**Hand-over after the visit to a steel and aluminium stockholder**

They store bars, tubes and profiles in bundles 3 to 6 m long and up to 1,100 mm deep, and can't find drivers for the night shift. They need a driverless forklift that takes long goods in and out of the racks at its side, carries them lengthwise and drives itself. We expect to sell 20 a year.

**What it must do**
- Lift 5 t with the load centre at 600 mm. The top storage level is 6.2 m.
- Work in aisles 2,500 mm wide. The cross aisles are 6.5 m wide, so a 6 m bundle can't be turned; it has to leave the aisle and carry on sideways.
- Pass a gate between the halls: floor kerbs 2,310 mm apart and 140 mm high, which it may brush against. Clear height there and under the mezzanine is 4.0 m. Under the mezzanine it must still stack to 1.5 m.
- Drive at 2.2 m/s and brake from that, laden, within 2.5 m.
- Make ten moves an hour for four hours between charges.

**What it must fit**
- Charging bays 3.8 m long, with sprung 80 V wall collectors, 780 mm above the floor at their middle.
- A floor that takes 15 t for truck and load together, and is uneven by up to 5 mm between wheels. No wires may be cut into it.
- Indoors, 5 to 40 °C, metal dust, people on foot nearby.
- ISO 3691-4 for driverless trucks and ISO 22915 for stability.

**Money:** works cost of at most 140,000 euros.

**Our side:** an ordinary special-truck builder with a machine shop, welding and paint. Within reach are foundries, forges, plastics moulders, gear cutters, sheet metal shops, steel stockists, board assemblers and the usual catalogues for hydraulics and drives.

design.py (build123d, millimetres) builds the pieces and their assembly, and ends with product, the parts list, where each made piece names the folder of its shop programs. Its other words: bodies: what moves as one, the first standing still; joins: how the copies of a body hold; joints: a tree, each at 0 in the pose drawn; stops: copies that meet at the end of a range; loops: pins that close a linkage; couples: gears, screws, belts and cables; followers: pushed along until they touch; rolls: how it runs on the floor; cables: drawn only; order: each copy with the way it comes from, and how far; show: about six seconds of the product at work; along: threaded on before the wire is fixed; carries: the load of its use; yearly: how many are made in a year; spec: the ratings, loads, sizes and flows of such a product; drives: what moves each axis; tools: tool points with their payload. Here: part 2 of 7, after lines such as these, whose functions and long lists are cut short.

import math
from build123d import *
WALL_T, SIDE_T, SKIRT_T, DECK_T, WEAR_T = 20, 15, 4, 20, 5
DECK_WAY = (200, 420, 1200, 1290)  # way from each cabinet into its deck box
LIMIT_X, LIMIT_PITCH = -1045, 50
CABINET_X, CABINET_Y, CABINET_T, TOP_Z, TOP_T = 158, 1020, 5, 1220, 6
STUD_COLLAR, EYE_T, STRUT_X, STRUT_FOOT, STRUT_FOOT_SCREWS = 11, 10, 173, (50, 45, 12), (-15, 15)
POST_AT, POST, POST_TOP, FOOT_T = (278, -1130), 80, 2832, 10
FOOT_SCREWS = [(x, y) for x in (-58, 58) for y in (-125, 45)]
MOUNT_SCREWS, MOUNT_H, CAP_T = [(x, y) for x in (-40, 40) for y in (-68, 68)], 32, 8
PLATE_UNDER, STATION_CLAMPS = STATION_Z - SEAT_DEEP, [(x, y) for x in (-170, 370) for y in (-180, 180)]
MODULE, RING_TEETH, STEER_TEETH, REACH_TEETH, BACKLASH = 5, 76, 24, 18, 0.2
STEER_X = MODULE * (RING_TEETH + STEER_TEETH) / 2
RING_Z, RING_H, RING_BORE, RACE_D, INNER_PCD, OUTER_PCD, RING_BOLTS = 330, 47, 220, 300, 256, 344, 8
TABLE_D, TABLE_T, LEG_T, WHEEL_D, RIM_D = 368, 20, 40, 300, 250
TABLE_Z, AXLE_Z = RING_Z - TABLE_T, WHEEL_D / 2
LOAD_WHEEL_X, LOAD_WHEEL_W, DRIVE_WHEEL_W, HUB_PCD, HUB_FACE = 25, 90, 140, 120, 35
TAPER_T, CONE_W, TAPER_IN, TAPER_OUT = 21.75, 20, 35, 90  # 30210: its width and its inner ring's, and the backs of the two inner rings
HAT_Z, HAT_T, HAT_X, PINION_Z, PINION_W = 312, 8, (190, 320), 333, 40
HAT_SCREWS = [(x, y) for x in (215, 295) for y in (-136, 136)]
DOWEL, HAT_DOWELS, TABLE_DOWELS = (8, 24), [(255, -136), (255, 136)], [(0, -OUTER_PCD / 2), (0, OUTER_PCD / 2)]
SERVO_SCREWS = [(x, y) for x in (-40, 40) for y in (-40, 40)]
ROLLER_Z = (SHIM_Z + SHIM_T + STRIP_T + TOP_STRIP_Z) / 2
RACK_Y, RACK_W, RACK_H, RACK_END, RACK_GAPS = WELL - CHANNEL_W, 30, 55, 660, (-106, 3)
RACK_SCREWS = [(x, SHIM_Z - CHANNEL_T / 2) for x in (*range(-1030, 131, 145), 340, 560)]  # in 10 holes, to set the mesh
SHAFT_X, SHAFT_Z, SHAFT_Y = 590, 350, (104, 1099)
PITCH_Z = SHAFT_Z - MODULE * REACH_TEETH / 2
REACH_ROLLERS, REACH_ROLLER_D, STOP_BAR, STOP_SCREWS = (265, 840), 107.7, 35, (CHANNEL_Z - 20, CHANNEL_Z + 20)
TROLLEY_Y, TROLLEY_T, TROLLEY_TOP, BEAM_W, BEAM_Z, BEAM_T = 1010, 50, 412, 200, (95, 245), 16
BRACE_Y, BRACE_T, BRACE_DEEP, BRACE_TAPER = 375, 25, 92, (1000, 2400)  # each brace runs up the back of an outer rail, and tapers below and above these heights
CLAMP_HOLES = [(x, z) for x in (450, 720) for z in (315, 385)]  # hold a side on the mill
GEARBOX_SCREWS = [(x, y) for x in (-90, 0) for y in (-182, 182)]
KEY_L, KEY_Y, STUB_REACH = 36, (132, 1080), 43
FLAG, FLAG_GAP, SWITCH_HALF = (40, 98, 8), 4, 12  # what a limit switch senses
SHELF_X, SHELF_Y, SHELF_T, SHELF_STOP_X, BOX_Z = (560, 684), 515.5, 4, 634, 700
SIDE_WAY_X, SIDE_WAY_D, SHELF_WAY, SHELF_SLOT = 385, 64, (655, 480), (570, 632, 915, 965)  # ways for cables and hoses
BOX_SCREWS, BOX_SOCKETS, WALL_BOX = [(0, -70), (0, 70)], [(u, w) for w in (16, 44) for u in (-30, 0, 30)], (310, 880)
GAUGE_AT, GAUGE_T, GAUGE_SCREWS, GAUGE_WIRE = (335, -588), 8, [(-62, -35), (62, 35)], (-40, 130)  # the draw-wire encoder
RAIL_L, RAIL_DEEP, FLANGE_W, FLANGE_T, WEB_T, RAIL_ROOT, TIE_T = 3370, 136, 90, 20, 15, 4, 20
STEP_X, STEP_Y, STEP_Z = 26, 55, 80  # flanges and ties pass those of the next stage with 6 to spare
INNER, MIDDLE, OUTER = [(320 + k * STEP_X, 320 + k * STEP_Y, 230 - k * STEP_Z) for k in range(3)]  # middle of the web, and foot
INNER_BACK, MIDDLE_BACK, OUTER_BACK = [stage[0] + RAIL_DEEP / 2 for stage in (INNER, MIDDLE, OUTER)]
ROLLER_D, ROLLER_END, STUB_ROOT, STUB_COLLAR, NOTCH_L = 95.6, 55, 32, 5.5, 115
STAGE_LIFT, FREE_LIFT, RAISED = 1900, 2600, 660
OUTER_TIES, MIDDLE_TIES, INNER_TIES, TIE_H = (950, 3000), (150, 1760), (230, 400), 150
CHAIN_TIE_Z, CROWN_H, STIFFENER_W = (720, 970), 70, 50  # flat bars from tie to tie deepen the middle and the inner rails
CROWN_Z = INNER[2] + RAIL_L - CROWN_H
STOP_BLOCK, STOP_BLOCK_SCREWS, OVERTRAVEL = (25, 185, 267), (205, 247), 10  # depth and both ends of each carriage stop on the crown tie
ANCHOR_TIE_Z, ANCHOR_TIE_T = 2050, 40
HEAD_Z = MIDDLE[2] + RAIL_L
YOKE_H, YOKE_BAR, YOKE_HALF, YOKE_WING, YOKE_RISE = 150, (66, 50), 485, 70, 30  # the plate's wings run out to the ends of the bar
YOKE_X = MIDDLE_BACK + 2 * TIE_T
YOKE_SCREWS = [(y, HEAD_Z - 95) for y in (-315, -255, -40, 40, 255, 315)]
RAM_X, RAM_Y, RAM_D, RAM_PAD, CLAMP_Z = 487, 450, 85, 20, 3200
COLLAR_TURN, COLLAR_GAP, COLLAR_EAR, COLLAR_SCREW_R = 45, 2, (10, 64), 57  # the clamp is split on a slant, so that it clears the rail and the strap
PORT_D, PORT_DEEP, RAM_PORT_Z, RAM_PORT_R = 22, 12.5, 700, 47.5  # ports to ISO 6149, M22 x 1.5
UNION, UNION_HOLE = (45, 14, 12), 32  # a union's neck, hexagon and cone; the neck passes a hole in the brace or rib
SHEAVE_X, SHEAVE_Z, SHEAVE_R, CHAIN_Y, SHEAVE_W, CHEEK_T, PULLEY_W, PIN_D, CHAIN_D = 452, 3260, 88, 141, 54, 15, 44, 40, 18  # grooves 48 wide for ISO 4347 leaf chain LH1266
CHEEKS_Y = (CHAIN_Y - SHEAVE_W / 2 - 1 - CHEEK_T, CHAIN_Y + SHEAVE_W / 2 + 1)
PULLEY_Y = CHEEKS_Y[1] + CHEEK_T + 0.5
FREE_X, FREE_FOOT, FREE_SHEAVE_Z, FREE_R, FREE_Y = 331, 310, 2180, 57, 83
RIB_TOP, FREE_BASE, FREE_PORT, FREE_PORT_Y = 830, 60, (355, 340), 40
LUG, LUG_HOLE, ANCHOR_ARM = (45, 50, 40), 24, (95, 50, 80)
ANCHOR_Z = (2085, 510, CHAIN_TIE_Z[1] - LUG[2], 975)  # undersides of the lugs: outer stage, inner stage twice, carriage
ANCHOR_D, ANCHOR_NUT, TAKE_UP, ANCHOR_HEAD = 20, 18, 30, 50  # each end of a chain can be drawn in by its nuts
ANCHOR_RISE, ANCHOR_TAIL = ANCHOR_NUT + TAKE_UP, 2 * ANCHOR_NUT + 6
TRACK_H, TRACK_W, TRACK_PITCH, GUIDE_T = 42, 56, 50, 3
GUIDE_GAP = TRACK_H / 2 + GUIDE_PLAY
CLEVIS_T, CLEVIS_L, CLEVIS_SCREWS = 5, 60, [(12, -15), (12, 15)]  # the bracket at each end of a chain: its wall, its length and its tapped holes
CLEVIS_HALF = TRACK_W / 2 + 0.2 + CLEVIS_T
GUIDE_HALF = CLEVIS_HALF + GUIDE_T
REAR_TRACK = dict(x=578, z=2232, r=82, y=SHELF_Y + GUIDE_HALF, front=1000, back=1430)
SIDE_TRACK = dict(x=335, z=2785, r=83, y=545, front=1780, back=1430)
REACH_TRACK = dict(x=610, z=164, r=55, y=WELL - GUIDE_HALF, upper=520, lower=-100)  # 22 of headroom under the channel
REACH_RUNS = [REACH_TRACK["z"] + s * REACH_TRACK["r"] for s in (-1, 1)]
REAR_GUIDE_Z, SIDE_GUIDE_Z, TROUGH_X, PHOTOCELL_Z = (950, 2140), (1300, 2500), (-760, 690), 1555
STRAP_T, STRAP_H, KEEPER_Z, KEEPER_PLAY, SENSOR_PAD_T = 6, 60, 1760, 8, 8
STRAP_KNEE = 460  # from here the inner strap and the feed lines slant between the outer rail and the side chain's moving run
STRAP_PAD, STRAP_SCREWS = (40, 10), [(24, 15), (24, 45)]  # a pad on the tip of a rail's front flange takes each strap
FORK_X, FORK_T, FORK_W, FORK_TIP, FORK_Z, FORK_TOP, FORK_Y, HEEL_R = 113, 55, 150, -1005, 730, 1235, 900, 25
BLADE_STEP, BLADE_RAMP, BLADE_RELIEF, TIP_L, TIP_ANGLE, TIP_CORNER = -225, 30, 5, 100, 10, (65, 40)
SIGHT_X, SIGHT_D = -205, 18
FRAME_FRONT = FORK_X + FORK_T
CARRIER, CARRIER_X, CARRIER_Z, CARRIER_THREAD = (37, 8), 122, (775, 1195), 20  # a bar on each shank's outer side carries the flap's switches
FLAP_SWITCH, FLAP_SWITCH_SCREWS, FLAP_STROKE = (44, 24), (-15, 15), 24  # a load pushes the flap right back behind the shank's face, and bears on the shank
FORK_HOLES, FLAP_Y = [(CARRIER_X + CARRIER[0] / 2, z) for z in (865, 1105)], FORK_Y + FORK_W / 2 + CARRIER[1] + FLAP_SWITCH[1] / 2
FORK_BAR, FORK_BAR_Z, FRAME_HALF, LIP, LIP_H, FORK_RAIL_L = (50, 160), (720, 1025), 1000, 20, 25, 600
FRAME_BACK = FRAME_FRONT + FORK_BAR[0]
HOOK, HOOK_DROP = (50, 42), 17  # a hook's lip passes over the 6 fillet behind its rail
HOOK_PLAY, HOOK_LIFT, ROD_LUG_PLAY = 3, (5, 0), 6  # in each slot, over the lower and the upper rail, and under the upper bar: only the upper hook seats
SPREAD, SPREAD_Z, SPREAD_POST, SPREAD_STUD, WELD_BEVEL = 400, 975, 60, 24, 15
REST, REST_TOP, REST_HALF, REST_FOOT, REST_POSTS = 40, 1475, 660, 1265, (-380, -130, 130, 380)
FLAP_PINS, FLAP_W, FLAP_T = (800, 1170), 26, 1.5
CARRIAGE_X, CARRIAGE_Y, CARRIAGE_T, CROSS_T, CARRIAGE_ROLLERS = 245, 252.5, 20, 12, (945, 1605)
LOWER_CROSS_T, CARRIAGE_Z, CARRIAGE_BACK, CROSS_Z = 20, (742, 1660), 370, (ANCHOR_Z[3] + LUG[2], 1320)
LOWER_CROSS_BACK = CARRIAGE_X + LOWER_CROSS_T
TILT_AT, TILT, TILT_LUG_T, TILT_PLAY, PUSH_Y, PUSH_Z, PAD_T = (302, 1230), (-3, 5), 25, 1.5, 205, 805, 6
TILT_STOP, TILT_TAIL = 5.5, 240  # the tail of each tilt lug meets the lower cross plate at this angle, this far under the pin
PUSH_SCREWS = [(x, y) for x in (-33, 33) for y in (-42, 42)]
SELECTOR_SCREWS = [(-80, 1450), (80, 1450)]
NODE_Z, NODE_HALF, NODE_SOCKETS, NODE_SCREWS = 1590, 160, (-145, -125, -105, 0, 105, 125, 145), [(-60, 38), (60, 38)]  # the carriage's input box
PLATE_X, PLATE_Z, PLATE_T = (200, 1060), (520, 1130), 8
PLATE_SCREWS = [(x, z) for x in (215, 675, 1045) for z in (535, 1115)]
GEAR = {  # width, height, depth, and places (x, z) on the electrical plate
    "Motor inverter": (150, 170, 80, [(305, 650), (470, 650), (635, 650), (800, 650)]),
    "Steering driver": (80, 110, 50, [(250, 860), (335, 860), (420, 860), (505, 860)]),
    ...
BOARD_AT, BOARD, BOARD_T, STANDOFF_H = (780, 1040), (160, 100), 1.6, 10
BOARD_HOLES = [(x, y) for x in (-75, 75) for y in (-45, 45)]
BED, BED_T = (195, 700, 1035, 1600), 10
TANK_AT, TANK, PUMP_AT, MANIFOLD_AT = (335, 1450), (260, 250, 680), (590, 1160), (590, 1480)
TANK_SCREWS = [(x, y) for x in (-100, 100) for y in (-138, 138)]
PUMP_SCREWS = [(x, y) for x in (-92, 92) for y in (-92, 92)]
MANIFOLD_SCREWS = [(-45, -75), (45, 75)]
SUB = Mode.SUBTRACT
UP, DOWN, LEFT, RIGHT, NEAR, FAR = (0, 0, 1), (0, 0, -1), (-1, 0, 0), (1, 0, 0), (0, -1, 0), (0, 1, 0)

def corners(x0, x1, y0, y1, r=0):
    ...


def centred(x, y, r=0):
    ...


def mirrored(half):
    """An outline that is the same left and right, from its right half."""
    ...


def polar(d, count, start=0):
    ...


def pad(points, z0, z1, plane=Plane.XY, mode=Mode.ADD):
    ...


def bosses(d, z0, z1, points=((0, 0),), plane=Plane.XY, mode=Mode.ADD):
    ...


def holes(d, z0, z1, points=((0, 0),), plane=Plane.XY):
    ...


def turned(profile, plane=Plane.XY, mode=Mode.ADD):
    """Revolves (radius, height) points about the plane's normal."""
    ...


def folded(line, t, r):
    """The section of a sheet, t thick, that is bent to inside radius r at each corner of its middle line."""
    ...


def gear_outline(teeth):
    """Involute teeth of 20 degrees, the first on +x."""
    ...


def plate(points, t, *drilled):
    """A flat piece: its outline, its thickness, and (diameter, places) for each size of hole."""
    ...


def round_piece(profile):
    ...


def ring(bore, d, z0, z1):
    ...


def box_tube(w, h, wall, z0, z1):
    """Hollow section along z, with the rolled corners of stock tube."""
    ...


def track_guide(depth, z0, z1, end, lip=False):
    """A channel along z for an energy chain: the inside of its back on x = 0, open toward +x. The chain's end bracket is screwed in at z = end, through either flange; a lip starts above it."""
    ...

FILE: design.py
def make_strut_foot():  # stands on y = 0
    w, h, t = STRUT_FOOT
    with BuildPart() as part:
        pad(corners(-w / 2, w / 2, 0, h), 0, t)
        holes(6, -16, 0, [(u, t / 2) for u in STRUT_FOOT_SCREWS], Plane.XZ)
    return part.part


def make_hood_boss():
    return plate(corners(-25, 25, -40, 40), STRUT_X - CABINET_X)


def make_post():
    with BuildPart() as part:
        box_tube(POST, POST, 4, 0, POST_TOP - TOP_Z - FOOT_T)
    return part.part


def make_post_foot():
    return plate(corners(-72, 72, -140, 60, 8), FOOT_T, (9, FOOT_SCREWS), (40, [(0, 0)]))


def make_post_gusset():
    return plate([(0, 0), (95, 0), (95, 12), (8, 455), (0, 455)], FOOT_T)


def make_post_cap():
    return plate(centred(55, 78, 6), CAP_T, (6, MOUNT_SCREWS), (30, [(0, 0)]))


def gear_screws(name):
    w, h = GEAR[name][:2]
    return [(s * (w / 2 - 10), s * (h / 2 + 8)) for s in (-1, 1)]


GEAR_SCREWS = [(x + u, z + v) for name in GEAR for x, z in GEAR[name][3] for u, v in gear_screws(name)]


def make_electrical_plate():  # spreads the inverters' heat into the cabinet wall
    return plate(corners(*PLATE_X, *PLATE_Z, 6), PLATE_T, (5.5, PLATE_SCREWS), (5, GEAR_SCREWS), (3, [(BOARD_AT[0] + u, BOARD_AT[1] + v) for u, v in BOARD_HOLES]))


def make_controller_board():  # valve, lamp and CAN board
    return plate(corners(-BOARD[0] / 2, BOARD[0] / 2, -BOARD[1] / 2, BOARD[1] / 2), BOARD_T, (3.2, BOARD_HOLES))


BED_SCREWS = [(x + u, y + v) for (x, y), screws in ((TANK_AT, TANK_SCREWS), (PUMP_AT, PUMP_SCREWS), (MANIFOLD_AT, MANIFOLD_SCREWS)) for u, v in screws]


def make_pump_bed():
    x0, x1, y0, y1 = BED
    return plate([(x0, DECK_WAY[3] + 5), (470, DECK_WAY[3] + 5, 15), (470, y0, 10), (x1, y0, 10), (x1, y1 + 5, 10), (x0, y1 + 5, 10)], BED_T, (8, BED_SCREWS))


# ---------------------------------------------------------------- wheel stations
def make_turntable():
    with BuildPart() as part:
        bosses(TABLE_D, 0, TABLE_T)
        holes(13.5, 0, TABLE_T, polar(OUTER_PCD, RING_BOLTS, 22.5))
        holes(DOWEL[0], 0, TABLE_T, TABLE_DOWELS)
    return part.part


def make_wheel_leg():
    return plate(mirrored([(62, -62, 40), (125, TABLE_Z - AXLE_Z)]), LEG_T, (60, [(0, 0)]))


RIM_SEAT, CUP_SEAT = RIM_D / 2 + 0.045, 44.975  # press fits of a tyre and a bearing's cup; the tyre's band is sold 0.4 under size and is drawn stretched
CONE_SEAT = 24.99
LOAD_AXLE = [(0, -104), (21.5, -104), (22.5, -103), (22.5, -92), (21.3, -92), (21.3, -89), (24.5, -89), (CONE_SEAT, -88.5), (CONE_SEAT, -TAPER_IN), (29.2, -TAPER_IN), (30.02, -33.5),
             (30.02, LEG_T / 2), (34, LEG_T / 2), (34, 24), (30.02, 24), (30.02, 33.5), (29.2, TAPER_IN), (CONE_SEAT, TAPER_IN), (CONE_SEAT, 88.5), (24.5, 89), (21.3, 89), (21.3, 92),
             (22.5, 92), (22.5, 103), (21.5, 104), (0, 104)]
LOAD_WHEEL = [(CUP_SEAT, 1), (46, 0), (RIM_D / 2 - 1, 0), (RIM_SEAT, 2), (RIM_SEAT, LOAD_WHEEL_W - 2), (RIM_D / 2 - 1, LOAD_WHEEL_W), (46, LOAD_WHEEL_W), (CUP_SEAT, LOAD_WHEEL_W - 1),
              (CUP_SEAT, TAPER_OUT - TAPER_T - LOAD_WHEEL_X), (40, TAPER_OUT - TAPER_T - LOAD_WHEEL_X), (40, TAPER_IN + TAPER_T - LOAD_WHEEL_X), (CUP_SEAT, TAPER_IN + TAPER_T - LOAD_WHEEL_X)]
HUB_CAP_L, HUB_CAP_R = 9, 43
HUB_CAP = [(0, -4), (48.5, -4), (49, -3.5), (49, -2), (47, -2), (47, 0), (45.01, 0), (45.01, HUB_CAP_L - 1), (44.3, HUB_CAP_L), (HUB_CAP_R, HUB_CAP_L), (HUB_CAP_R, 0), (0, 0)]
DRIVE_WHEEL = [(40, 10), (100, 10), (100, -69), (101, -70), (RIM_D / 2 - 1, -70), (RIM_SEAT, -68), (RIM_SEAT, 68), (RIM_D / 2 - 1, 70), (101, 70), (100, 69),
               (100, HUB_FACE), (41, HUB_FACE), (40, HUB_FACE - 1)]


def make_load_axle():
    return round_piece(LOAD_AXLE)


def make_load_wheel():
    return round_piece(LOAD_WHEEL)


SPACER_L = TAPER_OUT - TAPER_IN - 2 * CONE_W
CONE_SPACER = [(25.1, 0.5), (25.6, 0), (29, 0), (29, SPACER_L), (25.6, SPACER_L), (25.1, SPACER_L - 0.5)]


def make_cone_spacer():  # faced to suit its pair of bearings, for 0.05 of end play
    return round_piece(CONE_SPACER)


def make_hub_cap():
    return round_piece(HUB_CAP)


def make_drive_wheel():
    with BuildPart() as part:
        turned(DRIVE_WHEEL)
        holes(13.5, 10, HUB_FACE, polar(HUB_PCD, 6))
    return part.part


def make_servo_bracket():
    low, high = HAT_Z + HAT_T / 2, PLATE_UNDER - HAT_T / 2
    with BuildPart() as part:
        pad(folded([(-156, high), (-92, high), (-92, low), (92, low), (92, high), (156, high)], HAT_T, 10), *HAT_X, Plane.YZ)
        holes(80.3, HAT_Z, HAT_Z + HAT_T, [(STEER_X, 0)])
        holes(9, HAT_Z, HAT_Z + HAT_T, [(STEER_X + x, y) for x, y in SERVO_SCREWS])
        holes(13.5, PLATE_UNDER - HAT_T, PLATE_UNDER, HAT_SCREWS)
        holes(DOWEL[0], PLATE_UNDER - HAT_T, PLATE_UNDER, HAT_DOWELS)
    return part.part


def pinion_blank(teeth, bore, z0, z1, hub=0):
    r, tip = bore / 2, MODULE * (teeth / 2 + 1)
    nose = [(tip, z1 - hub), (25, z1 - hub), (25, z1)] if hub else [(tip, z1)]
    return [(r, z0 + 0.5), (r + 0.5, z0), (tip, z0), *nose, (r + 0.5, z1), (r, z1 - 0.5)]


STEER_BLANK, REACH_BLANK = pinion_blank(STEER_TEETH, 40, 0, PINION_W), pinion_blank(REACH_TEETH, 40, 0, PINION_W, PINION_W - RACK_W)
KEYWAY, KEYSEAT, KEY_H = (12, 23.3), 15, 8  # DIN 6885 for a 40 shaft: the hub's width and reach, the shaft's floor, the key's height


def pinion(teeth, blank):
    with BuildPart() as part:
        turned([(r + (r > 40), z) for r, z in blank])
        extrude(gear_outline(teeth), PINION_W, dir=UP, mode=Mode.INTERSECT)
        pad(corners(0, KEYWAY[1], -KEYWAY[0] / 2, KEYWAY[0] / 2), 0, PINION_W, mode=SUB)
    return part.part


def make_pinion_washer():
    return ring(13.5, 52, 0, 5)


def make_steering_pinion():
    return pinion(STEER_TEETH, STEER_BLANK)


def make_reach_pinion():
    return pinion(REACH_TEETH, REACH_BLANK)


# ---------------------------------------------------------------- reach trolley
BEARING_SEAT = (79.97, 18, 70)  # 6208: seat N7, its depth, and the bore behind its shoulder
STUB_HOLE = 64.3


def trolley_side(seat):
    (front, rear), back, foot = REACH_ROLLERS, OUTER_BACK + BEAM_W + 25, BEAM_Z[0] - 15
    with BuildPart() as part:
        pad([(front - 65, 190, 25), (OUTER_BACK - 60, foot, 20), (back, foot, 15), (back, 270, 40), (rear + 65, 290, 25), (rear + 65, TROLLEY_TOP, 25), (front - 65, TROLLEY_TOP, 25)], 0, TROLLEY_T)
        holes(STUB_HOLE, 0, TROLLEY_T, [(x, ROLLER_Z) for x in REACH_ROLLERS])
        holes(BEARING_SEAT[2], 0, TROLLEY_T, [(SHAFT_X, SHAFT_Z)])
        holes(BEARING_SEAT[0], *seat, [(SHAFT_X, SHAFT_Z)])
        holes(64, 0, TROLLEY_T, [(OUTER_BACK + BEAM_W / 2, sum(BEAM_Z) / 2)])  # vents the beam
        holes(6.6, 0, TROLLEY_T, CLAMP_HOLES)
        holes(18, 0, TROLLEY_T, RACK_SCREWS[-2:])  # a key reaches the last two rack screws
        holes(SIDE_WAY_D, 0, TROLLEY_T, [(SIDE_WAY_X, REACH_RUNS[1])])
    return part.part


def make_near_trolley_side():
    return trolley_side((TROLLEY_T - BEARING_SEAT[1], TROLLEY_T))


def make_far_trolley_side():
    return trolley_side((0, BEARING_SEAT[1]))


BEAM_X, BEAM_H = OUTER_BACK + BEAM_W / 2, BEAM_Z[1] - BEAM_Z[0]


def make_trolley_beam():
    """Along z, its top toward +y."""
    rams = [(RAM_X - BEAM_X, s * RAM_Y) for s in (-1, 1)]
    with BuildPart() as part:
        box_tube(BEAM_W, BEAM_H, BEAM_T, -TROLLEY_Y, TROLLEY_Y)
        holes(17.5, -BEAM_H / 2, 0, rams, Plane.XZ)
        holes(25, 0, BEAM_H / 2, rams, Plane.XZ)
        holes(12, -BEAM_H / 2, 0, [(SHAFT_X + x - BEAM_X, y) for x, y in GEARBOX_SCREWS], Plane.XZ)
    return part.part


def make_mast_brace():  # grips the beam, and is welded to the outer rail's back flange and over its ties from there to the top
    x, rear, (low, high), r = OUTER_BACK, OUTER_BACK + BEAM_W + 1, BEAM_Z, 2 * BEAM_T
    top, back = OUTER_TIES[1] + TIE_H, OUTER_BACK + BRACE_DEEP
    with BuildPart() as part:
        pad([(x, high), (rear, high, r), (rear, low - 1, r), (x + r + 8, low - 1), (x + r + 8, low - 21), (rear + 21, low - 21, 50), (rear + 21, SHAFT_Z + 50, 60), (back + 70, SHAFT_Z + 170, 200),
             (back, BRACE_TAPER[0]), (back, BRACE_TAPER[1]), (x + 2 * TIE_T, top), (x, top)], 0, BRACE_T)
        for z, t in [(z, TIE_T) for z in OUTER_TIES] + [(ANCHOR_TIE_Z, ANCHOR_TIE_T)]:
            pad(corners(x, x + t, z - 0.5, z + TIE_H + 0.5), 0, BRACE_T, mode=SUB)
        holes(64, 0, BRACE_T, [(SHAFT_X, SHAFT_Z)])
        holes(UNION_HOLE, 0, BRACE_T, [(RAM_X, RAM_PORT_Z)])
    return part.part


def make_chain_driver():  # the bracket at a reach chain's moving end is screwed onto it
    x, y = REACH_TRACK["upper"], REACH_TRACK["y"]
    return plate(corners(x - CLEVIS_L / 2, x + CLEVIS_L / 2, TROLLEY_Y + TROLLEY_T, y + 20), STRAP_T, (5.5, [(x + u, y) for v, u in CLEVIS_SCREWS]))


def make_encoder_bracket():  # reaches forward from the beam's top
    return plate(corners(-75, OUTER_BACK + 60 - GAUGE_AT[0], -50, 50, 8), GAUGE_T, (6, GAUGE_SCREWS))


def make_switch_flag():
    return plate(corners(-FLAG[0] / 2, FLAG[0] / 2, 0, FLAG[1]), FLAG[2])


def make_pinion_guard():  # about the shaft; it ends just over the rack
    r, foot = MODULE * (REACH_TEETH / 2 + 1) + 3 + GUIDE_T / 2, PITCH_Z + MODULE + 4 - SHAFT_Z
    with BuildPart() as part:
        pad(folded([(-r, foot), (-r, r), (r, r), (r, foot)], GUIDE_T, GUIDE_T), 0, PINION_W - 2)
    return part.part


def make_ram_pad():
    return plate(corners(-44, 52, -46, 46, 5), RAM_PAD, (17.5, [(0, 0)]))


def make_shelf():
    y, z = SHELF_Y - SHELF_T / 2, TOP_Z - SHELF_T / 2
    with BuildPart() as part:
        pad(folded([(-y, BEAM_Z[1]), (-y, z), (y, z), (y, BEAM_Z[1])], SHELF_T, SHELF_T), *SHELF_X, Plane.YZ)
        pad([(SHELF_X[0], SHAFT_Z - 32), (SHAFT_X + 32, SHAFT_Z - 32, 20), (SHAFT_X + 32, SHAFT_Z + 32, 20), (SHELF_X[0], SHAFT_Z + 32)], -SHELF_Y, SHELF_Y, Plane.XZ, SUB)
        holes(22.3, TOP_Z - SHELF_T, TOP_Z, [(SHELF_STOP_X, 0)])
        pad(corners(*SHELF_SLOT, 8), -SHELF_Y, SHELF_Y, Plane.XZ, SUB)
        holes(36, 0, SHELF_Y, [SHELF_WAY], Plane.XZ)
        holes(9, -SHELF_Y, SHELF_Y, [(sum(SHELF_X) / 2 + u, BOX_Z + v) for u, v in BOX_SCREWS], Plane.XZ)
    return part.part


REACH_STUB = [(0, -TROLLEY_T + 3), (30, -TROLLEY_T + 3), (32, -TROLLEY_T + 5), (32, 0), (35, 0), (35, STUB_REACH), (30.02, STUB_REACH), (30.02, STUB_REACH + 24), (29, STUB_REACH + 25), (0, STUB_REACH + 25)]
SEAT_Y = TROLLEY_Y + TROLLEY_T - BEARING_SEAT[1]
HALF_SHAFT = [(0, SHAFT_Y[0]), (19, SHAFT_Y[0]), (19.99, SHAFT_Y[0] + 1), (19.99, 160), (22.5, 160), (22.5, SEAT_Y), (20.005, SEAT_Y), (20.005, SHAFT_Y[1] - 1), (19, SHAFT_Y[1]), (0, SHAFT_Y[1])]
SHAFT_THREAD = (12, 29)  # end thread and its depth


def make_reach_stub():
    return round_piece(REACH_STUB)


def make_half_shaft():
    with BuildPart() as part:
        turned(HALF_SHAFT)
        with BuildSketch(Plane.YZ.offset(KEYSEAT)):
            with Locations(*[(0, y) for y in KEY_Y]):
                SlotCenterToCenter(KEY_L, KEYWAY[0], rotation=90)
        extrude(amount=10, mode=SUB)
        holes(SHAFT_THREAD[0], SHAFT_Y[1] - SHAFT_THREAD[1], SHAFT_Y[1])
    return part.part


# ---------------------------------------------------------------- mast
def mast_rail(*pockets):
    """Hot-rolled mast profile along z. A pocket (side, end) is a stub's hole, and a notch for its roller on that side: in the front flange at the top (1), in the back one at the foot (-1)."""
    x, y, inside, web = RAIL_DEEP / 2, FLANGE_W / 2, RAIL_DEEP / 2 - FLANGE_T, WEB_T / 2
    with BuildPart() as part:
        pad(mirrored([(inside, -web, RAIL_ROOT), (inside, -y), (x, -y, 2), (x, y, 2), (inside, y), (inside, web, RAIL_ROOT)]), 0, RAIL_L)
        for side, end in pockets:
            tip = RAIL_L * (end > 0)
            notch = [(side * web, tip), (side * y, tip), (side * y, tip - end * NOTCH_L), (side * web, tip - end * NOTCH_L, 10)]
            pad(notch, *sorted((0, -end * x)), Plane.YZ, SUB)
            holes(STUB_ROOT + 0.3, -web, web, [(-end * STEP_X, tip - end * ROLLER_END)], Plane.XZ)
    return part.part


def make_left_rail():
    return mast_rail((-1, 1))


def make_right_rail():
    return mast_rail((1, 1))


def make_middle_rail():
    return mast_rail((-1, 1), (1, -1))


ROLLER_STUB = [(0, 2 - WEB_T), (STUB_ROOT / 2 - 1.5, 2 - WEB_T), (STUB_ROOT / 2, 3.5 - WEB_T), (STUB_ROOT / 2, 0), (28, 0), (28, STUB_COLLAR), (22.52, STUB_COLLAR), (22.52, 29.5), (21.5, 30.5), (0, 30.5)]


def make_roller_stub():
    return round_piece(ROLLER_STUB)


def tie(half, h, *drilled):
    return plate(corners(-half, half, 0, h, 3), TIE_T, *drilled)


def make_outer_tie():
    return tie(OUTER[1] - 20, TIE_H)


def make_anchor_tie():  # the lift chains twist it
    half = OUTER[1] - 26
    return plate(corners(-half, half, 0, TIE_H), ANCHOR_TIE_T)


def make_middle_tie():
    return tie(MIDDLE[1] + 5, TIE_H)


def make_head_tie():
    return tie(MIDDLE[1] + 5, YOKE_H, (16, [(y, z - HEAD_Z + YOKE_H) for y, z in YOKE_SCREWS]))


def make_inner_tie():
    return tie(INNER[1] + 5, TIE_H)


def make_chain_tie():  # the free-lift chains' lugs sit in its plane, plumb under the sheaves; below each is room for the nuts and a spanner
    (low, top), half, (y0, y1) = CHAIN_TIE_Z, INNER[1] + 5, (FREE_Y - LUG[1] / 2, FREE_Y + LUG[1] / 2)
    under, floor = ANCHOR_Z[2], ANCHOR_Z[2] - ANCHOR_TAIL - TAKE_UP - 10
    slot = [(y1, top), (y1, under), (y1 + 15, under, 10), (y1 + 15, floor, 15), (y0 - 15, floor, 15), (y0 - 15, under, 10), (y0, under), (y0, top)]
    return plate(mirrored([(half, low, 3), (half, top, 3), *slot]), TIE_T)


def make_crown_tie():
    return tie(INNER[1] + 5, CROWN_H, (13.5, [(s * y, CROWN_H / 2) for s in (-1, 1) for y in STOP_BLOCK_SCREWS]))


def make_carriage_stop():  # screwed on once the carriage is in; a shoulder of the carriage meets it while the upper rollers are still 45 inside the rails
    t, y0, y1 = STOP_BLOCK
    return plate(corners(y0, y1, 0, CROWN_H), t, (12, [(y, CROWN_H / 2) for y in STOP_BLOCK_SCREWS]))


def make_middle_stiffener():
    return plate(corners(0, TIE_T, -STIFFENER_W / 2, STIFFENER_W / 2), MIDDLE_TIES[1] - MIDDLE_TIES[0] - TIE_H)


def make_inner_stiffener():
    return plate(corners(0, TIE_T, -STIFFENER_W / 2, STIFFENER_W / 2), CROWN_Z - CHAIN_TIE_Z[1])


def make_yoke_plate():  # its wings pass over the outer rails, so that no weld ends where the bar is bent most
    y, wing = MIDDLE[1], YOKE_H - YOKE_WING
    half = [(y, 0, 3), (y, wing, 25), (YOKE_HALF, wing, 5), (YOKE_HALF, YOKE_H + 5, 5), (y + 25, YOKE_H + YOKE_RISE, 100)]
    return plate(mirrored(half), TIE_T, (17.5, [(y, z - HEAD_Z + YOKE_H) for y, z in YOKE_SCREWS]))


def make_yoke_bar():
    w, t = YOKE_BAR
    return plate([(0, -YOKE_HALF), (w, -YOKE_HALF, 30), (w, YOKE_HALF, 30), (0, YOKE_HALF)], t, (17.5, [(RAM_X - YOKE_X, s * RAM_Y) for s in (-1, 1)]))

def make_sheave_cheek():  # welded under the bar and round the plate's lower edge
    x, top, step = YOKE_X - SHEAVE_X, HEAD_Z - YOKE_BAR[1] - SHEAVE_Z, HEAD_Z - YOKE_H - SHEAVE_Z
    return plate([(-40, -42, 30), (42, -42, 30), (x + 60, top), (x, top), (x, step), (x - TIE_T + 2, step), (-40, step - 35, 10)], CHEEK_T, (PIN_D, [(0, 0)]))


def sheave_profile(r):
    tread, rim = r - CHAIN_D / 2, r + 2
    return [(22, 0.5), (22.5, 0), (rim, 0), (rim, 3), (tread, 3), (tread, SHEAVE_W - 3), (rim, SHEAVE_W - 3), (rim, SHEAVE_W), (22.5, SHEAVE_W), (22, SHEAVE_W - 0.5)]


def pin_profile(grip, head=5):
    """A 40 pin with a head below z = 0 and a DIN 471 groove above its grip."""
    r = PIN_D / 2 - 0.02
    return [(0, -head), (24.5, -head), (25, 0.5 - head), (25, 0), (r, 0), (r, grip), (18.75, grip), (18.75, grip + 1.85), (r, grip + 1.85), (r, grip + 4.5), (r - 1, grip + 5.5), (0, grip + 5.5)]


MAIN_GRIP, FREE_GRIP, TILT_GRIP = PULLEY_Y + PULLEY_W + 0.5 - CHEEKS_Y[0], 2 * FREE_Y + SHEAVE_W + 1, TILT_LUG_T + 2 * (CARRIAGE_T + TILT_PLAY) + 0.5
MAIN_SHEAVE, FREE_SHEAVE = sheave_profile(SHEAVE_R), sheave_profile(FREE_R)
MAIN_PIN, FREE_PIN, TILT_PIN = pin_profile(MAIN_GRIP), pin_profile(FREE_GRIP), pin_profile(TILT_GRIP)
HOSE_LANES = (12, 32)
HOSE_PULLEY = [(20.1, 0.5), (20.6, 0), (SHEAVE_R + 6, 0), *[(SHEAVE_R + r, z + dz) for z in HOSE_LANES for r, dz in ((6, -8.5), (-8, -8.5), (-8, 8.5), (6, 8.5))], (SHEAVE_R + 6, PULLEY_W),
               (20.6, PULLEY_W), (20.1, PULLEY_W - 0.5)]


def make_main_sheave():
    return round_piece(MAIN_SHEAVE)


def make_free_sheave():
    return round_piece(FREE_SHEAVE)


def make_hose_pulley():
    return round_piece(HOSE_PULLEY)


def make_main_pin():
    return round_piece(MAIN_PIN)


def make_free_pin():
    return round_piece(FREE_PIN)


def make_tilt_pin():
    return round_piece(TILT_PIN)


COLLAR_SPLIT = Plane.YZ.rotated((0, 0, COLLAR_TURN))
COLLAR_HOLES = [(s * COLLAR_SCREW_R, TIE_T / 2) for s in (-1, 1)]


def make_ram_collar():  # the cap of a split clamp, along +x; the ram goes in from the side
    (t, ear), face = COLLAR_EAR, COLLAR_GAP / 2
    with BuildPart() as part:
        bosses(RAM_D + 2 * t, 0, TIE_T)
        pad(corners(-ear, face, -ear, ear), 0, TIE_T, mode=SUB)
        pad(corners(face, face + t, -ear, ear), 0, TIE_T)
        holes(RAM_D, 0, TIE_T)
        holes(6.6, face, face + 2 * t, COLLAR_HOLES, Plane.YZ)
    return part.part


def make_collar_seat():  # the clamp's other half, welded round the tip of the outer rail's back flange
    x, tip, ear = OUTER_BACK - RAM_X, OUTER[1] + FLANGE_W / 2 - RAM_Y, COLLAR_EAR[1]
    back_foot, back_face, front_face, front_foot = [tuple(COLLAR_SPLIT.from_local_coords((s * ear, 0, -depth)))[:2] for s, depth in ((-1, 18), (-1, COLLAR_GAP / 2), (1, COLLAR_GAP / 2), (1, 18))]
    with BuildPart() as part:
        pad([(x, back_foot[1]), back_foot, back_face, front_face, front_foot, (front_foot[0], tip), (x, tip)], 0, TIE_T)
        holes(RAM_D, 0, TIE_T)
        holes(6, -COLLAR_GAP / 2 - 13, 0, COLLAR_HOLES, COLLAR_SPLIT)
    return part.part


def anchor_block(size, hole, d=22):
    return plate(corners(0, size[0], -size[1] / 2, size[1] / 2), size[2], (d, [(hole, 0)]))


def make_anchor_lug():
    return anchor_block(LUG, LUG_HOLE)


def make_anchor_arm():
    return anchor_block(ANCHOR_ARM, SHEAVE_X + SHEAVE_R - OUTER_BACK - ANCHOR_TIE_T)


RAM_SEAT = (110, 120, FREE_FOOT - INNER[2])


def make_ram_seat():
    return anchor_block(RAM_SEAT, INNER_BACK - FREE_X, 17.5)


def make_ram_saddle():  # lies on the chain tie between the anchors; it reaches past the ram's middle and so holds it
    half = [(-25, 75), (15, 75), (40, 50), (INNER_BACK + TIE_T - FREE_X, 50)]
    return plate(half + [(x, -y) for x, y in reversed(half)], TIE_T, (110.6, [(0, 0)]))


def make_ram_rib():  # leads the seat's moment into the ties
    x, z = FREE_X - 25, INNER[2]
    return plate([(INNER_BACK, z), (INNER_BACK, RIB_TOP), (INNER_BACK - 45, RIB_TOP), (x, 420), (x, z)], TIE_T, (UNION_HOLE, [FREE_PORT]))


def flange_tip(stage):
    """Where a strap's pad stands on a stage's front flange."""
    return stage[0] - RAIL_DEEP / 2 + FLANGE_T / 2, stage[1] + FLANGE_W / 2


def make_strap_pad():
    return plate(corners(0, STRAP_PAD[0], 0, STRAP_H), STRAP_PAD[1], (6, STRAP_SCREWS))


def strap(stage, track, screws_x, end, knee=None, tapped=()):
    """Reaches from a stage's front flange round the mast to the bracket of an energy chain; it unscrews, so that the stages come apart."""
    (x0, y0), y = flange_tip(stage), track["y"] - CLEVIS_HALF - STRAP_T / 2
    x = x0 - STRAP_T / 2
    corner = [(x, knee), (x + y - knee, y)] if knee else [(x, y)]
    with BuildPart() as part:
        pad(folded([(x, y0 + 8), *corner, (end, y)], STRAP_T, 8), 0, STRAP_H)
        holes(6.6, x0 - STRAP_T, x0, [(y0 + u, z) for u, z in STRAP_SCREWS], Plane.YZ)
        holes(5.5, -y - STRAP_T, -y + STRAP_T, [(screws_x, STRAP_H / 2 + z) for u, z in CLEVIS_SCREWS], Plane.XZ)
        if tapped:
            holes(5, -y - STRAP_T, -y + STRAP_T, tapped, Plane.XZ)
    return part.part


def run_back(track, s):
    """Where a guide's back lies against the front (-1) or the back (1) run of a standing chain."""
    return track["x"] + s * (track["r"] + GUIDE_GAP)


STAGE_SWITCH_X = 355
STRAP_HOLES = [(STAGE_SWITCH_X + s * LIMIT_PITCH / 2, z) for s in (-1, 1) for z in (SWITCH_HALF, STRAP_H - SWITCH_HALF)]  # one pair for each end of the truck


def make_middle_strap():
    x = run_back(REAR_TRACK, -1)
    return strap(MIDDLE, REAR_TRACK, x + CLEVIS_SCREWS[0][0], x + TRACK_H, tapped=STRAP_HOLES)


def make_inner_strap():
    x = run_back(SIDE_TRACK, 1)
    return strap(INNER, SIDE_TRACK, x - CLEVIS_SCREWS[0][0], x, STRAP_KNEE)


def make_rear_guide():
    return track_guide(34, *REAR_GUIDE_Z, REAR_TRACK["back"], lip=True)


def make_side_guide():
    return track_guide(22, *SIDE_GUIDE_Z, SIDE_TRACK["front"])


def make_sensor_pad():
    return plate(centred(14, 14, 2), SENSOR_PAD_T, (6, [(0, 0)]))


def make_chain_keeper():  # keeps the free run of a side chain from swinging
    x, y = run_back(SIDE_TRACK, 1) + KEEPER_PLAY + GUIDE_T / 2, SIDE_TRACK["y"] + GUIDE_HALF + GUIDE_T / 2
    with BuildPart() as part:
        pad(folded([(SIDE_TRACK["x"] - SIDE_TRACK["r"] - 15, y), (x, y), (x, y - 45)], GUIDE_T, GUIDE_T), 0, STRAP_H)
    return part.part


# ---------------------------------------------------------------- carriage, fork frame and forks
def make_carriage_side():  # the shoulder on its back meets the carriage stop
    (low, high), shoulder = CARRIAGE_Z, CROWN_Z - OVERTRAVEL - (FREE_LIFT - RAISED)
    tail, neck = INNER_BACK - 6, INNER_BACK - STOP_BLOCK[0] - 6
    points = [(CARRIAGE_X, low), (CARRIAGE_BACK - 50, low, 20), (CARRIAGE_BACK, PUSH_Z + 40, 30), (CARRIAGE_BACK, shoulder - 100), (tail, shoulder - 60), (tail, shoulder), (neck, shoulder, 5),
              (neck, high, 20), (CARRIAGE_X, high)]
    return plate(points, CARRIAGE_T, (STUB_ROOT + 0.3, [(INNER[0], z) for z in CARRIAGE_ROLLERS]), (PIN_D, [TILT_AT]))


def make_tilt_cheek():  # holds the inner end of a tilt pin
    (low, high), x0, x1, back = CROSS_Z, LOWER_CROSS_BACK, CARRIAGE_X + CROSS_T, TILT_AT[0] + 50
    points = [(CARRIAGE_X, low), (x0, low), (x0, low - 75), (x0 + 15, low - 75), (back, low + 65, 30), (back, high, 30), (x1 + 15, high + 100), (x1, high + 100), (x1, high), (CARRIAGE_X, high)]
    return plate(points, CARRIAGE_T, (PIN_D, [TILT_AT]))


def make_lower_cross_plate():
    top, y0, y1 = CROSS_Z[0], FREE_Y - LUG[1] / 2, FREE_Y + LUG[1] / 2
    floor = ANCHOR_Z[3] - ANCHOR_TAIL - TAKE_UP - 10
    half = [(CARRIAGE_Y, CARRIAGE_Z[0]), (CARRIAGE_Y, top), (y1, top), (y1, floor, 10), (y0, floor, 10), (y0, top)]
    return plate(mirrored(half), LOWER_CROSS_T, (56.6, [(s * PUSH_Y, PUSH_Z) for s in (-1, 1)]), (12, [(s * PUSH_Y + u, PUSH_Z + v) for s in (-1, 1) for u, v in PUSH_SCREWS]))


def make_upper_cross_plate():
    return plate(corners(-CARRIAGE_Y, CARRIAGE_Y, CROSS_Z[1], CARRIAGE_Z[1]), CROSS_T, (8, SELECTOR_SCREWS), (5, [(y, NODE_Z + v) for y, v in NODE_SCREWS]))


def make_guide_arm():
    half = SIDE_TRACK["y"] - GUIDE_HALF
    return plate(corners(-half, half, CROSS_Z[1], CROSS_Z[1] + 90), 10)


def make_upper_fork_bar():
    return plate(corners(0, FORK_BAR[0], 0, FORK_BAR[1]), 2 * FRAME_HALF)


def make_lower_fork_bar():
    with BuildPart() as part:
        pad(corners(0, FORK_BAR[0], 0, FORK_BAR[1]), 0, 2 * FRAME_HALF)
        holes(16, FORK_BAR[0] - 14, FORK_BAR[0], [(PUSH_Z - FORK_BAR_Z[0], FRAME_HALF + s * PUSH_Y) for s in (-1, 1)], Plane.YZ)
    return part.part


THRUST_PAD = [(0, -10), (7, -10), (7.5, -9.5), (7.5, -0.5), (8, 0), (19, 0), (19, PAD_T - 1), (18, PAD_T), (0, PAD_T)]


def make_thrust_pad():  # hardened; a tilt plunger bears on it
    return round_piece(THRUST_PAD)


def make_fork_rail():  # left bare and greased, like the fronts of both bars
    return plate(corners(0, LIP, 0, LIP_H), FORK_RAIL_L)


def make_tilt_lug():  # its tail hooks behind the lower cross plate and stops the frame from swinging up
    x, low, stop = FRAME_BACK - TILT_AT[0], FORK_BAR_Z[1] + 5 - TILT_AT[1], math.radians(TILT_STOP)
    face = (LOWER_CROSS_BACK - TILT_AT[0] + TILT_TAIL * math.sin(stop)) / math.cos(stop)
    return plate([(x, low), (face, low, 8), (face, -TILT_TAIL), (face + 30, -TILT_TAIL, 15), (44, low + 40, 60), (44, 44, 40), (-40, 44, 35), (x, low + FORK_BAR[1] - 10)], TILT_LUG_T, (PIN_D + 4, [(0, 0)]))


def make_frame_ear():  # ties the two bars, so that they carry a fork's moment in torsion; its edge stands back where hooks and cylinder pass
    back, arm, front, clear = FRAME_BACK + 110, FORK_TOP + 3, FRAME_FRONT - REST - 3, FRAME_BACK + 14
    lower_top, (upper_foot, upper_top) = FORK_BAR_Z[0] + FORK_BAR[1], (FORK_BAR_Z[1], FORK_BAR_Z[1] + FORK_BAR[1])
    return plate([(FRAME_BACK, FORK_BAR_Z[0]), (back, FORK_BAR_Z[0], 40), (back, upper_foot + 80, 60), (FRAME_BACK + 45, arm + 55, 40), (front, arm + 55), (front, arm), (clear, arm, 5),
                  (clear, upper_top + 8), (FRAME_BACK, upper_top), (FRAME_BACK, upper_foot), (clear, upper_foot - 8), (clear, lower_top + 8), (FRAME_BACK, lower_top)], WALL_T)


POST_Z = (FORK_BAR_Z[0] + FORK_BAR[1], FORK_BAR_Z[1])


def make_spread_post():  # ties the bars in the middle, by bevel welds on both faces, and takes both cylinders' studs
    with BuildPart() as part:
        pad(corners(FRAME_FRONT, FRAME_BACK, *POST_Z), -SPREAD_POST, SPREAD_POST)
        chamfer(part.edges().filter_by(Axis.Z), WELD_BEVEL)
        holes(16, -SPREAD_POST, SPREAD_STUD + 8 - SPREAD_POST, [(SPREAD_X, SPREAD_Z)])
        holes(16, SPREAD_POST - SPREAD_STUD - 8, SPREAD_POST, [(SPREAD_X, SPREAD_Z)])
    return part.part


SPREAD_X = FRAME_FRONT + 32
REST_END = FRAME_HALF - WALL_T
REST_Z = REST_TOP - REST / 2
REST_ANGLE = math.degrees(math.atan2(REST_Z - REST_FOOT, REST_END - REST_HALF))
REST_SLANT = math.hypot(REST_Z - REST_FOOT, REST_END - REST_HALF)


def rest_tube(z0, z1, start=0, end=0):
    """Square tube along z; a mitre moves its cut by tan(angle) x the x coordinate."""
    with BuildPart() as part:
        box_tube(REST, REST, 3, z0 - REST, z1 + REST)
        for z, angle, keep in ((z0, start, Keep.TOP), (z1, end, Keep.BOTTOM)):
            split(bisect_by=Plane((0, 0, z), z_dir=(-math.tan(math.radians(angle)), 0, 1)), keep=keep)
    return part.part


def make_rest_top():
    return rest_tube(-REST_HALF, REST_HALF, -REST_ANGLE / 2, REST_ANGLE / 2)


def make_rest_slant():
    return rest_tube(0, REST_SLANT, -REST_ANGLE / 2, -REST_ANGLE)


def make_rest_post():
    return rest_tube(FORK_BAR_Z[1] + 40, REST_TOP - REST)


TIP_DROP = TIP_L * math.tan(math.radians(TIP_ANGLE))


def make_fork():
    """Forged, with an upset heel; its only holes lie on the neutral axis."""
    under, z, half = FORK_Z - FORK_T + BLADE_RELIEF, FORK_Z - FORK_T / 2, FORK_W / 2
    nose = [(FORK_TIP + TIP_CORNER[0], half, 120), (FORK_TIP, half - TIP_CORNER[1], 30)]
    with BuildPart() as part:
        pad([(FORK_TIP, FORK_Z, 10), (FORK_TIP, under + TIP_DROP, 8), (FORK_TIP + TIP_L, under), (BLADE_STEP - BLADE_RAMP, under), (BLADE_STEP, FORK_Z - FORK_T), (FRAME_FRONT, FORK_Z - FORK_T, HEEL_R),
             (FRAME_FRONT, FORK_TOP), (FORK_X, FORK_TOP, 5), (FORK_X, FORK_Z, HEEL_R)], -half, half, Plane.XZ)
        pad([(FRAME_FRONT, half), *nose, *[(x, -y, r) for x, y, r in reversed(nose)], (FRAME_FRONT, -half)], FORK_Z - FORK_T, FORK_TOP, mode=Mode.INTERSECT)
        with Locations(*[Plane((SIGHT_X, s * half, z), z_dir=(0, s, 0)) for s in (-1, 1)]):
            CounterSinkHole(4.5, SIGHT_D / 2, half, 90)
        for y0 in (-half, half - CARRIER_THREAD):
            holes(8, y0, y0 + CARRIER_THREAD, FORK_HOLES, Plane.XZ)
    return part.part


def make_switch_carrier():
    """Along z, about its own middle in y."""
    (w, t), x = CARRIER, CARRIER_X + CARRIER[0] / 2
    with BuildPart() as part:
        pad(corners(CARRIER_X, CARRIER_X + w, -t / 2, t / 2), *CARRIER_Z)
        holes(9, -t / 2, t / 2, FORK_HOLES, Plane.XZ)
        holes(4, -t / 2, t / 2, [(x, z + v) for z in FLAP_PINS for v in FLAP_SWITCH_SCREWS], Plane.XZ)
    return part.part


def make_fork_hook():
    """Hangs on a rail whose top lies on y = 0."""
    top = HOOK[1] - HOOK_DROP
    return plate([(0, 0), (LIP + HOOK_PLAY, 0), (LIP + HOOK_PLAY, -HOOK_DROP), (HOOK[0], -HOOK_DROP), (HOOK[0], top), (0, top)], FORK_W)


def make_rod_lug():  # also keeps the fork from lifting off its rails; its slot takes up the welded frame's tolerance
    with BuildPart() as part:
        pad(corners(FRAME_FRONT, FRAME_BACK, SPREAD_Z - 30, FORK_BAR_Z[1] - ROD_LUG_PLAY), 0, WALL_T)
        with BuildSketch():
            with Locations((SPREAD_X, SPREAD_Z)):
                SlotCenterToCenter(6, 17.5, rotation=90)
        extrude(amount=WALL_T, mode=SUB)
    return part.part


FLAP_X = CARRIER_X - FLAP_STROKE


def make_load_flap():  # rocks on its plungers' spigots
    x, (low, high) = FLAP_X - FLAP_T / 2, FLAP_PINS
    with BuildPart() as part:
        pad(folded([(x + 14, low - 62), (x, low - 35), (x, high + 35), (x + 14, high + 62)], FLAP_T, 2), -FLAP_W / 2, FLAP_W / 2, Plane.XZ)
        holes(7.6, x - 1, x + 1, [(0, z) for z in FLAP_PINS], Plane.YZ)
    return part.part


# ---------------------------------------------------------------- standard parts
SOCKET_HEADS = {3: (5.5, 2.5), 4: (7, 3), 5: (8.5, 4), 6: (10, 5), 8: (13, 6), 10: (16, 8), 12: (18, 10), 16: (24, 14)}  # ISO 4762: head, key
BUTTON_HEADS = {4: (7.6, 2.2, 2.5), 5: (9.5, 2.75, 3), 6: (10.5, 3.3, 4), 8: (14, 4.4, 5), 16: (28, 8.8, 10)}  # ISO 7380: head, height, key
HEXAGONS = {5: (8, 3.5, 4.7), 8: (13, 5.3, 6.8), 16: (24, 10, 14.8), 20: (30, 12.5, 18)}  # ISO 4017 and 4032: flats, head, nut


def hexagon(flats, z0, z1, mode=Mode.ADD):
    pad(polar(flats / math.cos(math.pi / 6), 6), z0, z1, mode=mode)


def make_socket_screw(d, length):
    head, key = SOCKET_HEADS[d]
    with BuildPart() as part:
        turned([(0, -length), (d / 2 - 0.4, -length), (d / 2, 0.4 - length), (d / 2, 0), (head / 2, 0), (head / 2, 0.9 * d), (head / 2 - 0.1 * d, d), (0, d)])
        hexagon(key, 0.45 * d, d, SUB)
    return part.part


def make_button_screw(d, length):
    head, h, key = BUTTON_HEADS[d]
    with BuildPart() as part:
        turned([(0, -length), (d / 2, -length), (d / 2, 0), (head / 2, 0), (head / 2, 0.2 * h), (0.4 * head, 0.7 * h), (0.25 * head, h), (0, h)])
        hexagon(key, 0.4 * h, h, SUB)
    return part.part


def make_hex_bolt(d, length):
    with BuildPart() as part:
        hexagon(HEXAGONS[d][0], 0, HEXAGONS[d][1])
        bosses(d, -length, 0)
    return part.part


def make_nut(d, flats=None, h=None):
    with BuildPart() as part:
        hexagon(flats or HEXAGONS[d][0], 0, h or HEXAGONS[d][2])
        holes(d, 0, h or HEXAGONS[d][2])
    return part.part


def make_nylon_nut(d):  # ISO 7040
    flats, h = HEXAGONS[d][0], HEXAGONS[d][2]
    with BuildPart() as part:
        hexagon(flats, 0, h)
        turned([(0, h), (0.47 * flats, h), (0.4 * flats, h + 0.3 * d), (0, h + 0.3 * d)])
        holes(d, 0, h + 0.3 * d)
    return part.part


def make_strut_clip():  # DIN 6799, 6
    with BuildPart() as part:
        turned(corners(3, 6.15, 0, 0.7))
        pad(corners(0, 7, -2.6, 2.6), 0, 0.7, mode=SUB)
    return part.part


def make_dowel():  # ISO 2338
    r, length = DOWEL[0] / 2, DOWEL[1]
    return round_piece([(0, 0), (r - 0.8, 0), (r, 0.8), (r, length - 0.8), (r - 0.8, length), (0, length)])


def make_key():
    """DIN 6885 B, along z, standing on x = 0."""
    with BuildPart() as part:
        pad(centred(KEYWAY[0] / 2, KEY_L / 2), 0, KEY_H, Plane.YZ)
    return part.part


def make_standoff():
    with BuildPart() as part:
        hexagon(5.5, 0, STANDOFF_H)
        bosses(3, -6, 0)
        holes(3, STANDOFF_H - 7, STANDOFF_H)
    return part.part


def make_lock_nut():  # KM9
    with BuildPart() as part:
        turned([(22.5, 0), (28, 0), (32.5, 3), (32.5, 10), (22.5, 10)])
        holes(6, 0, 10, polar(65, 4))
    return part.part


BUSH_BORE = 40  # shaft diameter
BUSH_OD = 44  # housing bore
BUSH_L = 50  # length
BUSH_WALL = 2.0  # wall thickness
BUSH_CH = 1  # length of the 20 degree lead-in outside


def make_sheave_bush():
    lead = BUSH_CH * math.tan(math.radians(20))
    with BuildPart() as bush:
        Cylinder(BUSH_OD / 2, BUSH_L, align=(Align.CENTER, Align.CENTER, Align.MIN))
        chamfer(bush.edges().filter_by(GeomType.CIRCLE), BUSH_CH, lead, reference=bush.faces().filter_by(GeomType.CYLINDER)[0])
        Cylinder(BUSH_BORE / 2, 3 * BUSH_L, mode=Mode.SUBTRACT)
        chamfer(bush.edges().filter_by(GeomType.CIRCLE).filter_by(lambda e: abs(e.radius - BUSH_BORE / 2) < 0.01), 0.2 * BUSH_WALL)
        with Locations((0, -BUSH_OD / 2, 0)):
            Box(0.1 + 0.008 * BUSH_OD, BUSH_OD, 3 * BUSH_L, mode=Mode.SUBTRACT)  # the joint
    return bush.part


CIRCLIP_T = 1.75  # ring thickness
CIRCLIP_LUG = 6  # height of the lugs, across the ring
CIRCLIP_B = 4.4  # ring's width opposite the gap
CIRCLIP_HOLE = 2.5  # plier holes
CIRCLIP_WIDE = 5.0  # width of a lug, along the ring
CIRCLIP_GROOVE = 37.5  # groove diameter
CIRCLIP_GAP = 5.6  # gap between the lugs, fitted


def make_pin_circlip():
    inner = CIRCLIP_GROOVE / 2  # it sits on the groove's floor
    across = CIRCLIP_GAP / 2 + CIRCLIP_WIDE / 2  # from the middle to a plier hole
    with BuildPart() as ring:
        with BuildSketch() as flat:
            with Locations((0, 0.2 * CIRCLIP_B)):
                Circle(inner + 0.8 * CIRCLIP_B)  # off centre: the ring thins towards its lugs
            with Locations((-across, -0.6 * inner), (across, -0.6 * inner)):
                Rectangle(CIRCLIP_WIDE, inner + CIRCLIP_LUG, align=(Align.CENTER, Align.MAX))
            Circle(inner + CIRCLIP_LUG, mode=Mode.INTERSECT)
            Circle(inner, mode=Mode.SUBTRACT)
            Rectangle(CIRCLIP_GAP, inner + 2 * CIRCLIP_LUG, align=(Align.CENTER, Align.MAX), mode=Mode.SUBTRACT)
            fillet(flat.vertices(), 0.15 * CIRCLIP_B)
            down = math.sqrt((inner + CIRCLIP_LUG - CIRCLIP_HOLE) ** 2 - across**2)
            with Locations((-across, -down), (across, -down)):
                Circle(CIRCLIP_HOLE / 2, mode=Mode.SUBTRACT)  # for the pliers
        extrude(amount=CIRCLIP_T)
    return ring.part


ROLLER_BEARING_BORE = 50  # bore
ROLLER_BEARING_OD = 90  # outside diameter
ROLLER_BEARING_B = CONE_W  # width of the inner ring
ROLLER_BEARING_CW = 17  # width of the outer ring
ROLLER_BEARING_RI = 1.5  # inner ring: corner radius at the back, smallest
ROLLER_BEARING_RO = 1.5  # outer ring: corner radius at the back, smallest
ROLLER_BEARING_ROLLER = 9.4  # roller diameter, middle
ROLLER_BEARING_N = 20  # rollers
ROLLER_BEARING_ANGLE = 15.996  # outer raceway from the axis
ROLLER_BEARING_LEAN = 14.12  # roller axis from the shaft's axis
ROLLER_BEARING_APEX = -127.99  # height where the cones meet
ROLLER_BEARING_S = 143.474  # from there to the roller's middle


def make_bearing_cup():
    slope = math.tan(math.radians(ROLLER_BEARING_ANGLE))
    with BuildPart() as ring:
        Cylinder(ROLLER_BEARING_OD / 2, ROLLER_BEARING_CW, align=(Align.CENTER, Align.CENTER, Align.MIN))
        fillet(ring.edges().filter_by(GeomType.CIRCLE).sort_by(Axis.Z)[0], ROLLER_BEARING_RO)
        Cone(0.04 - ROLLER_BEARING_APEX * slope, 0.04 + (ROLLER_BEARING_CW - ROLLER_BEARING_APEX) * slope, ROLLER_BEARING_CW, align=(Align.CENTER, Align.CENTER, Align.MIN), mode=Mode.SUBTRACT)
    return ring.part
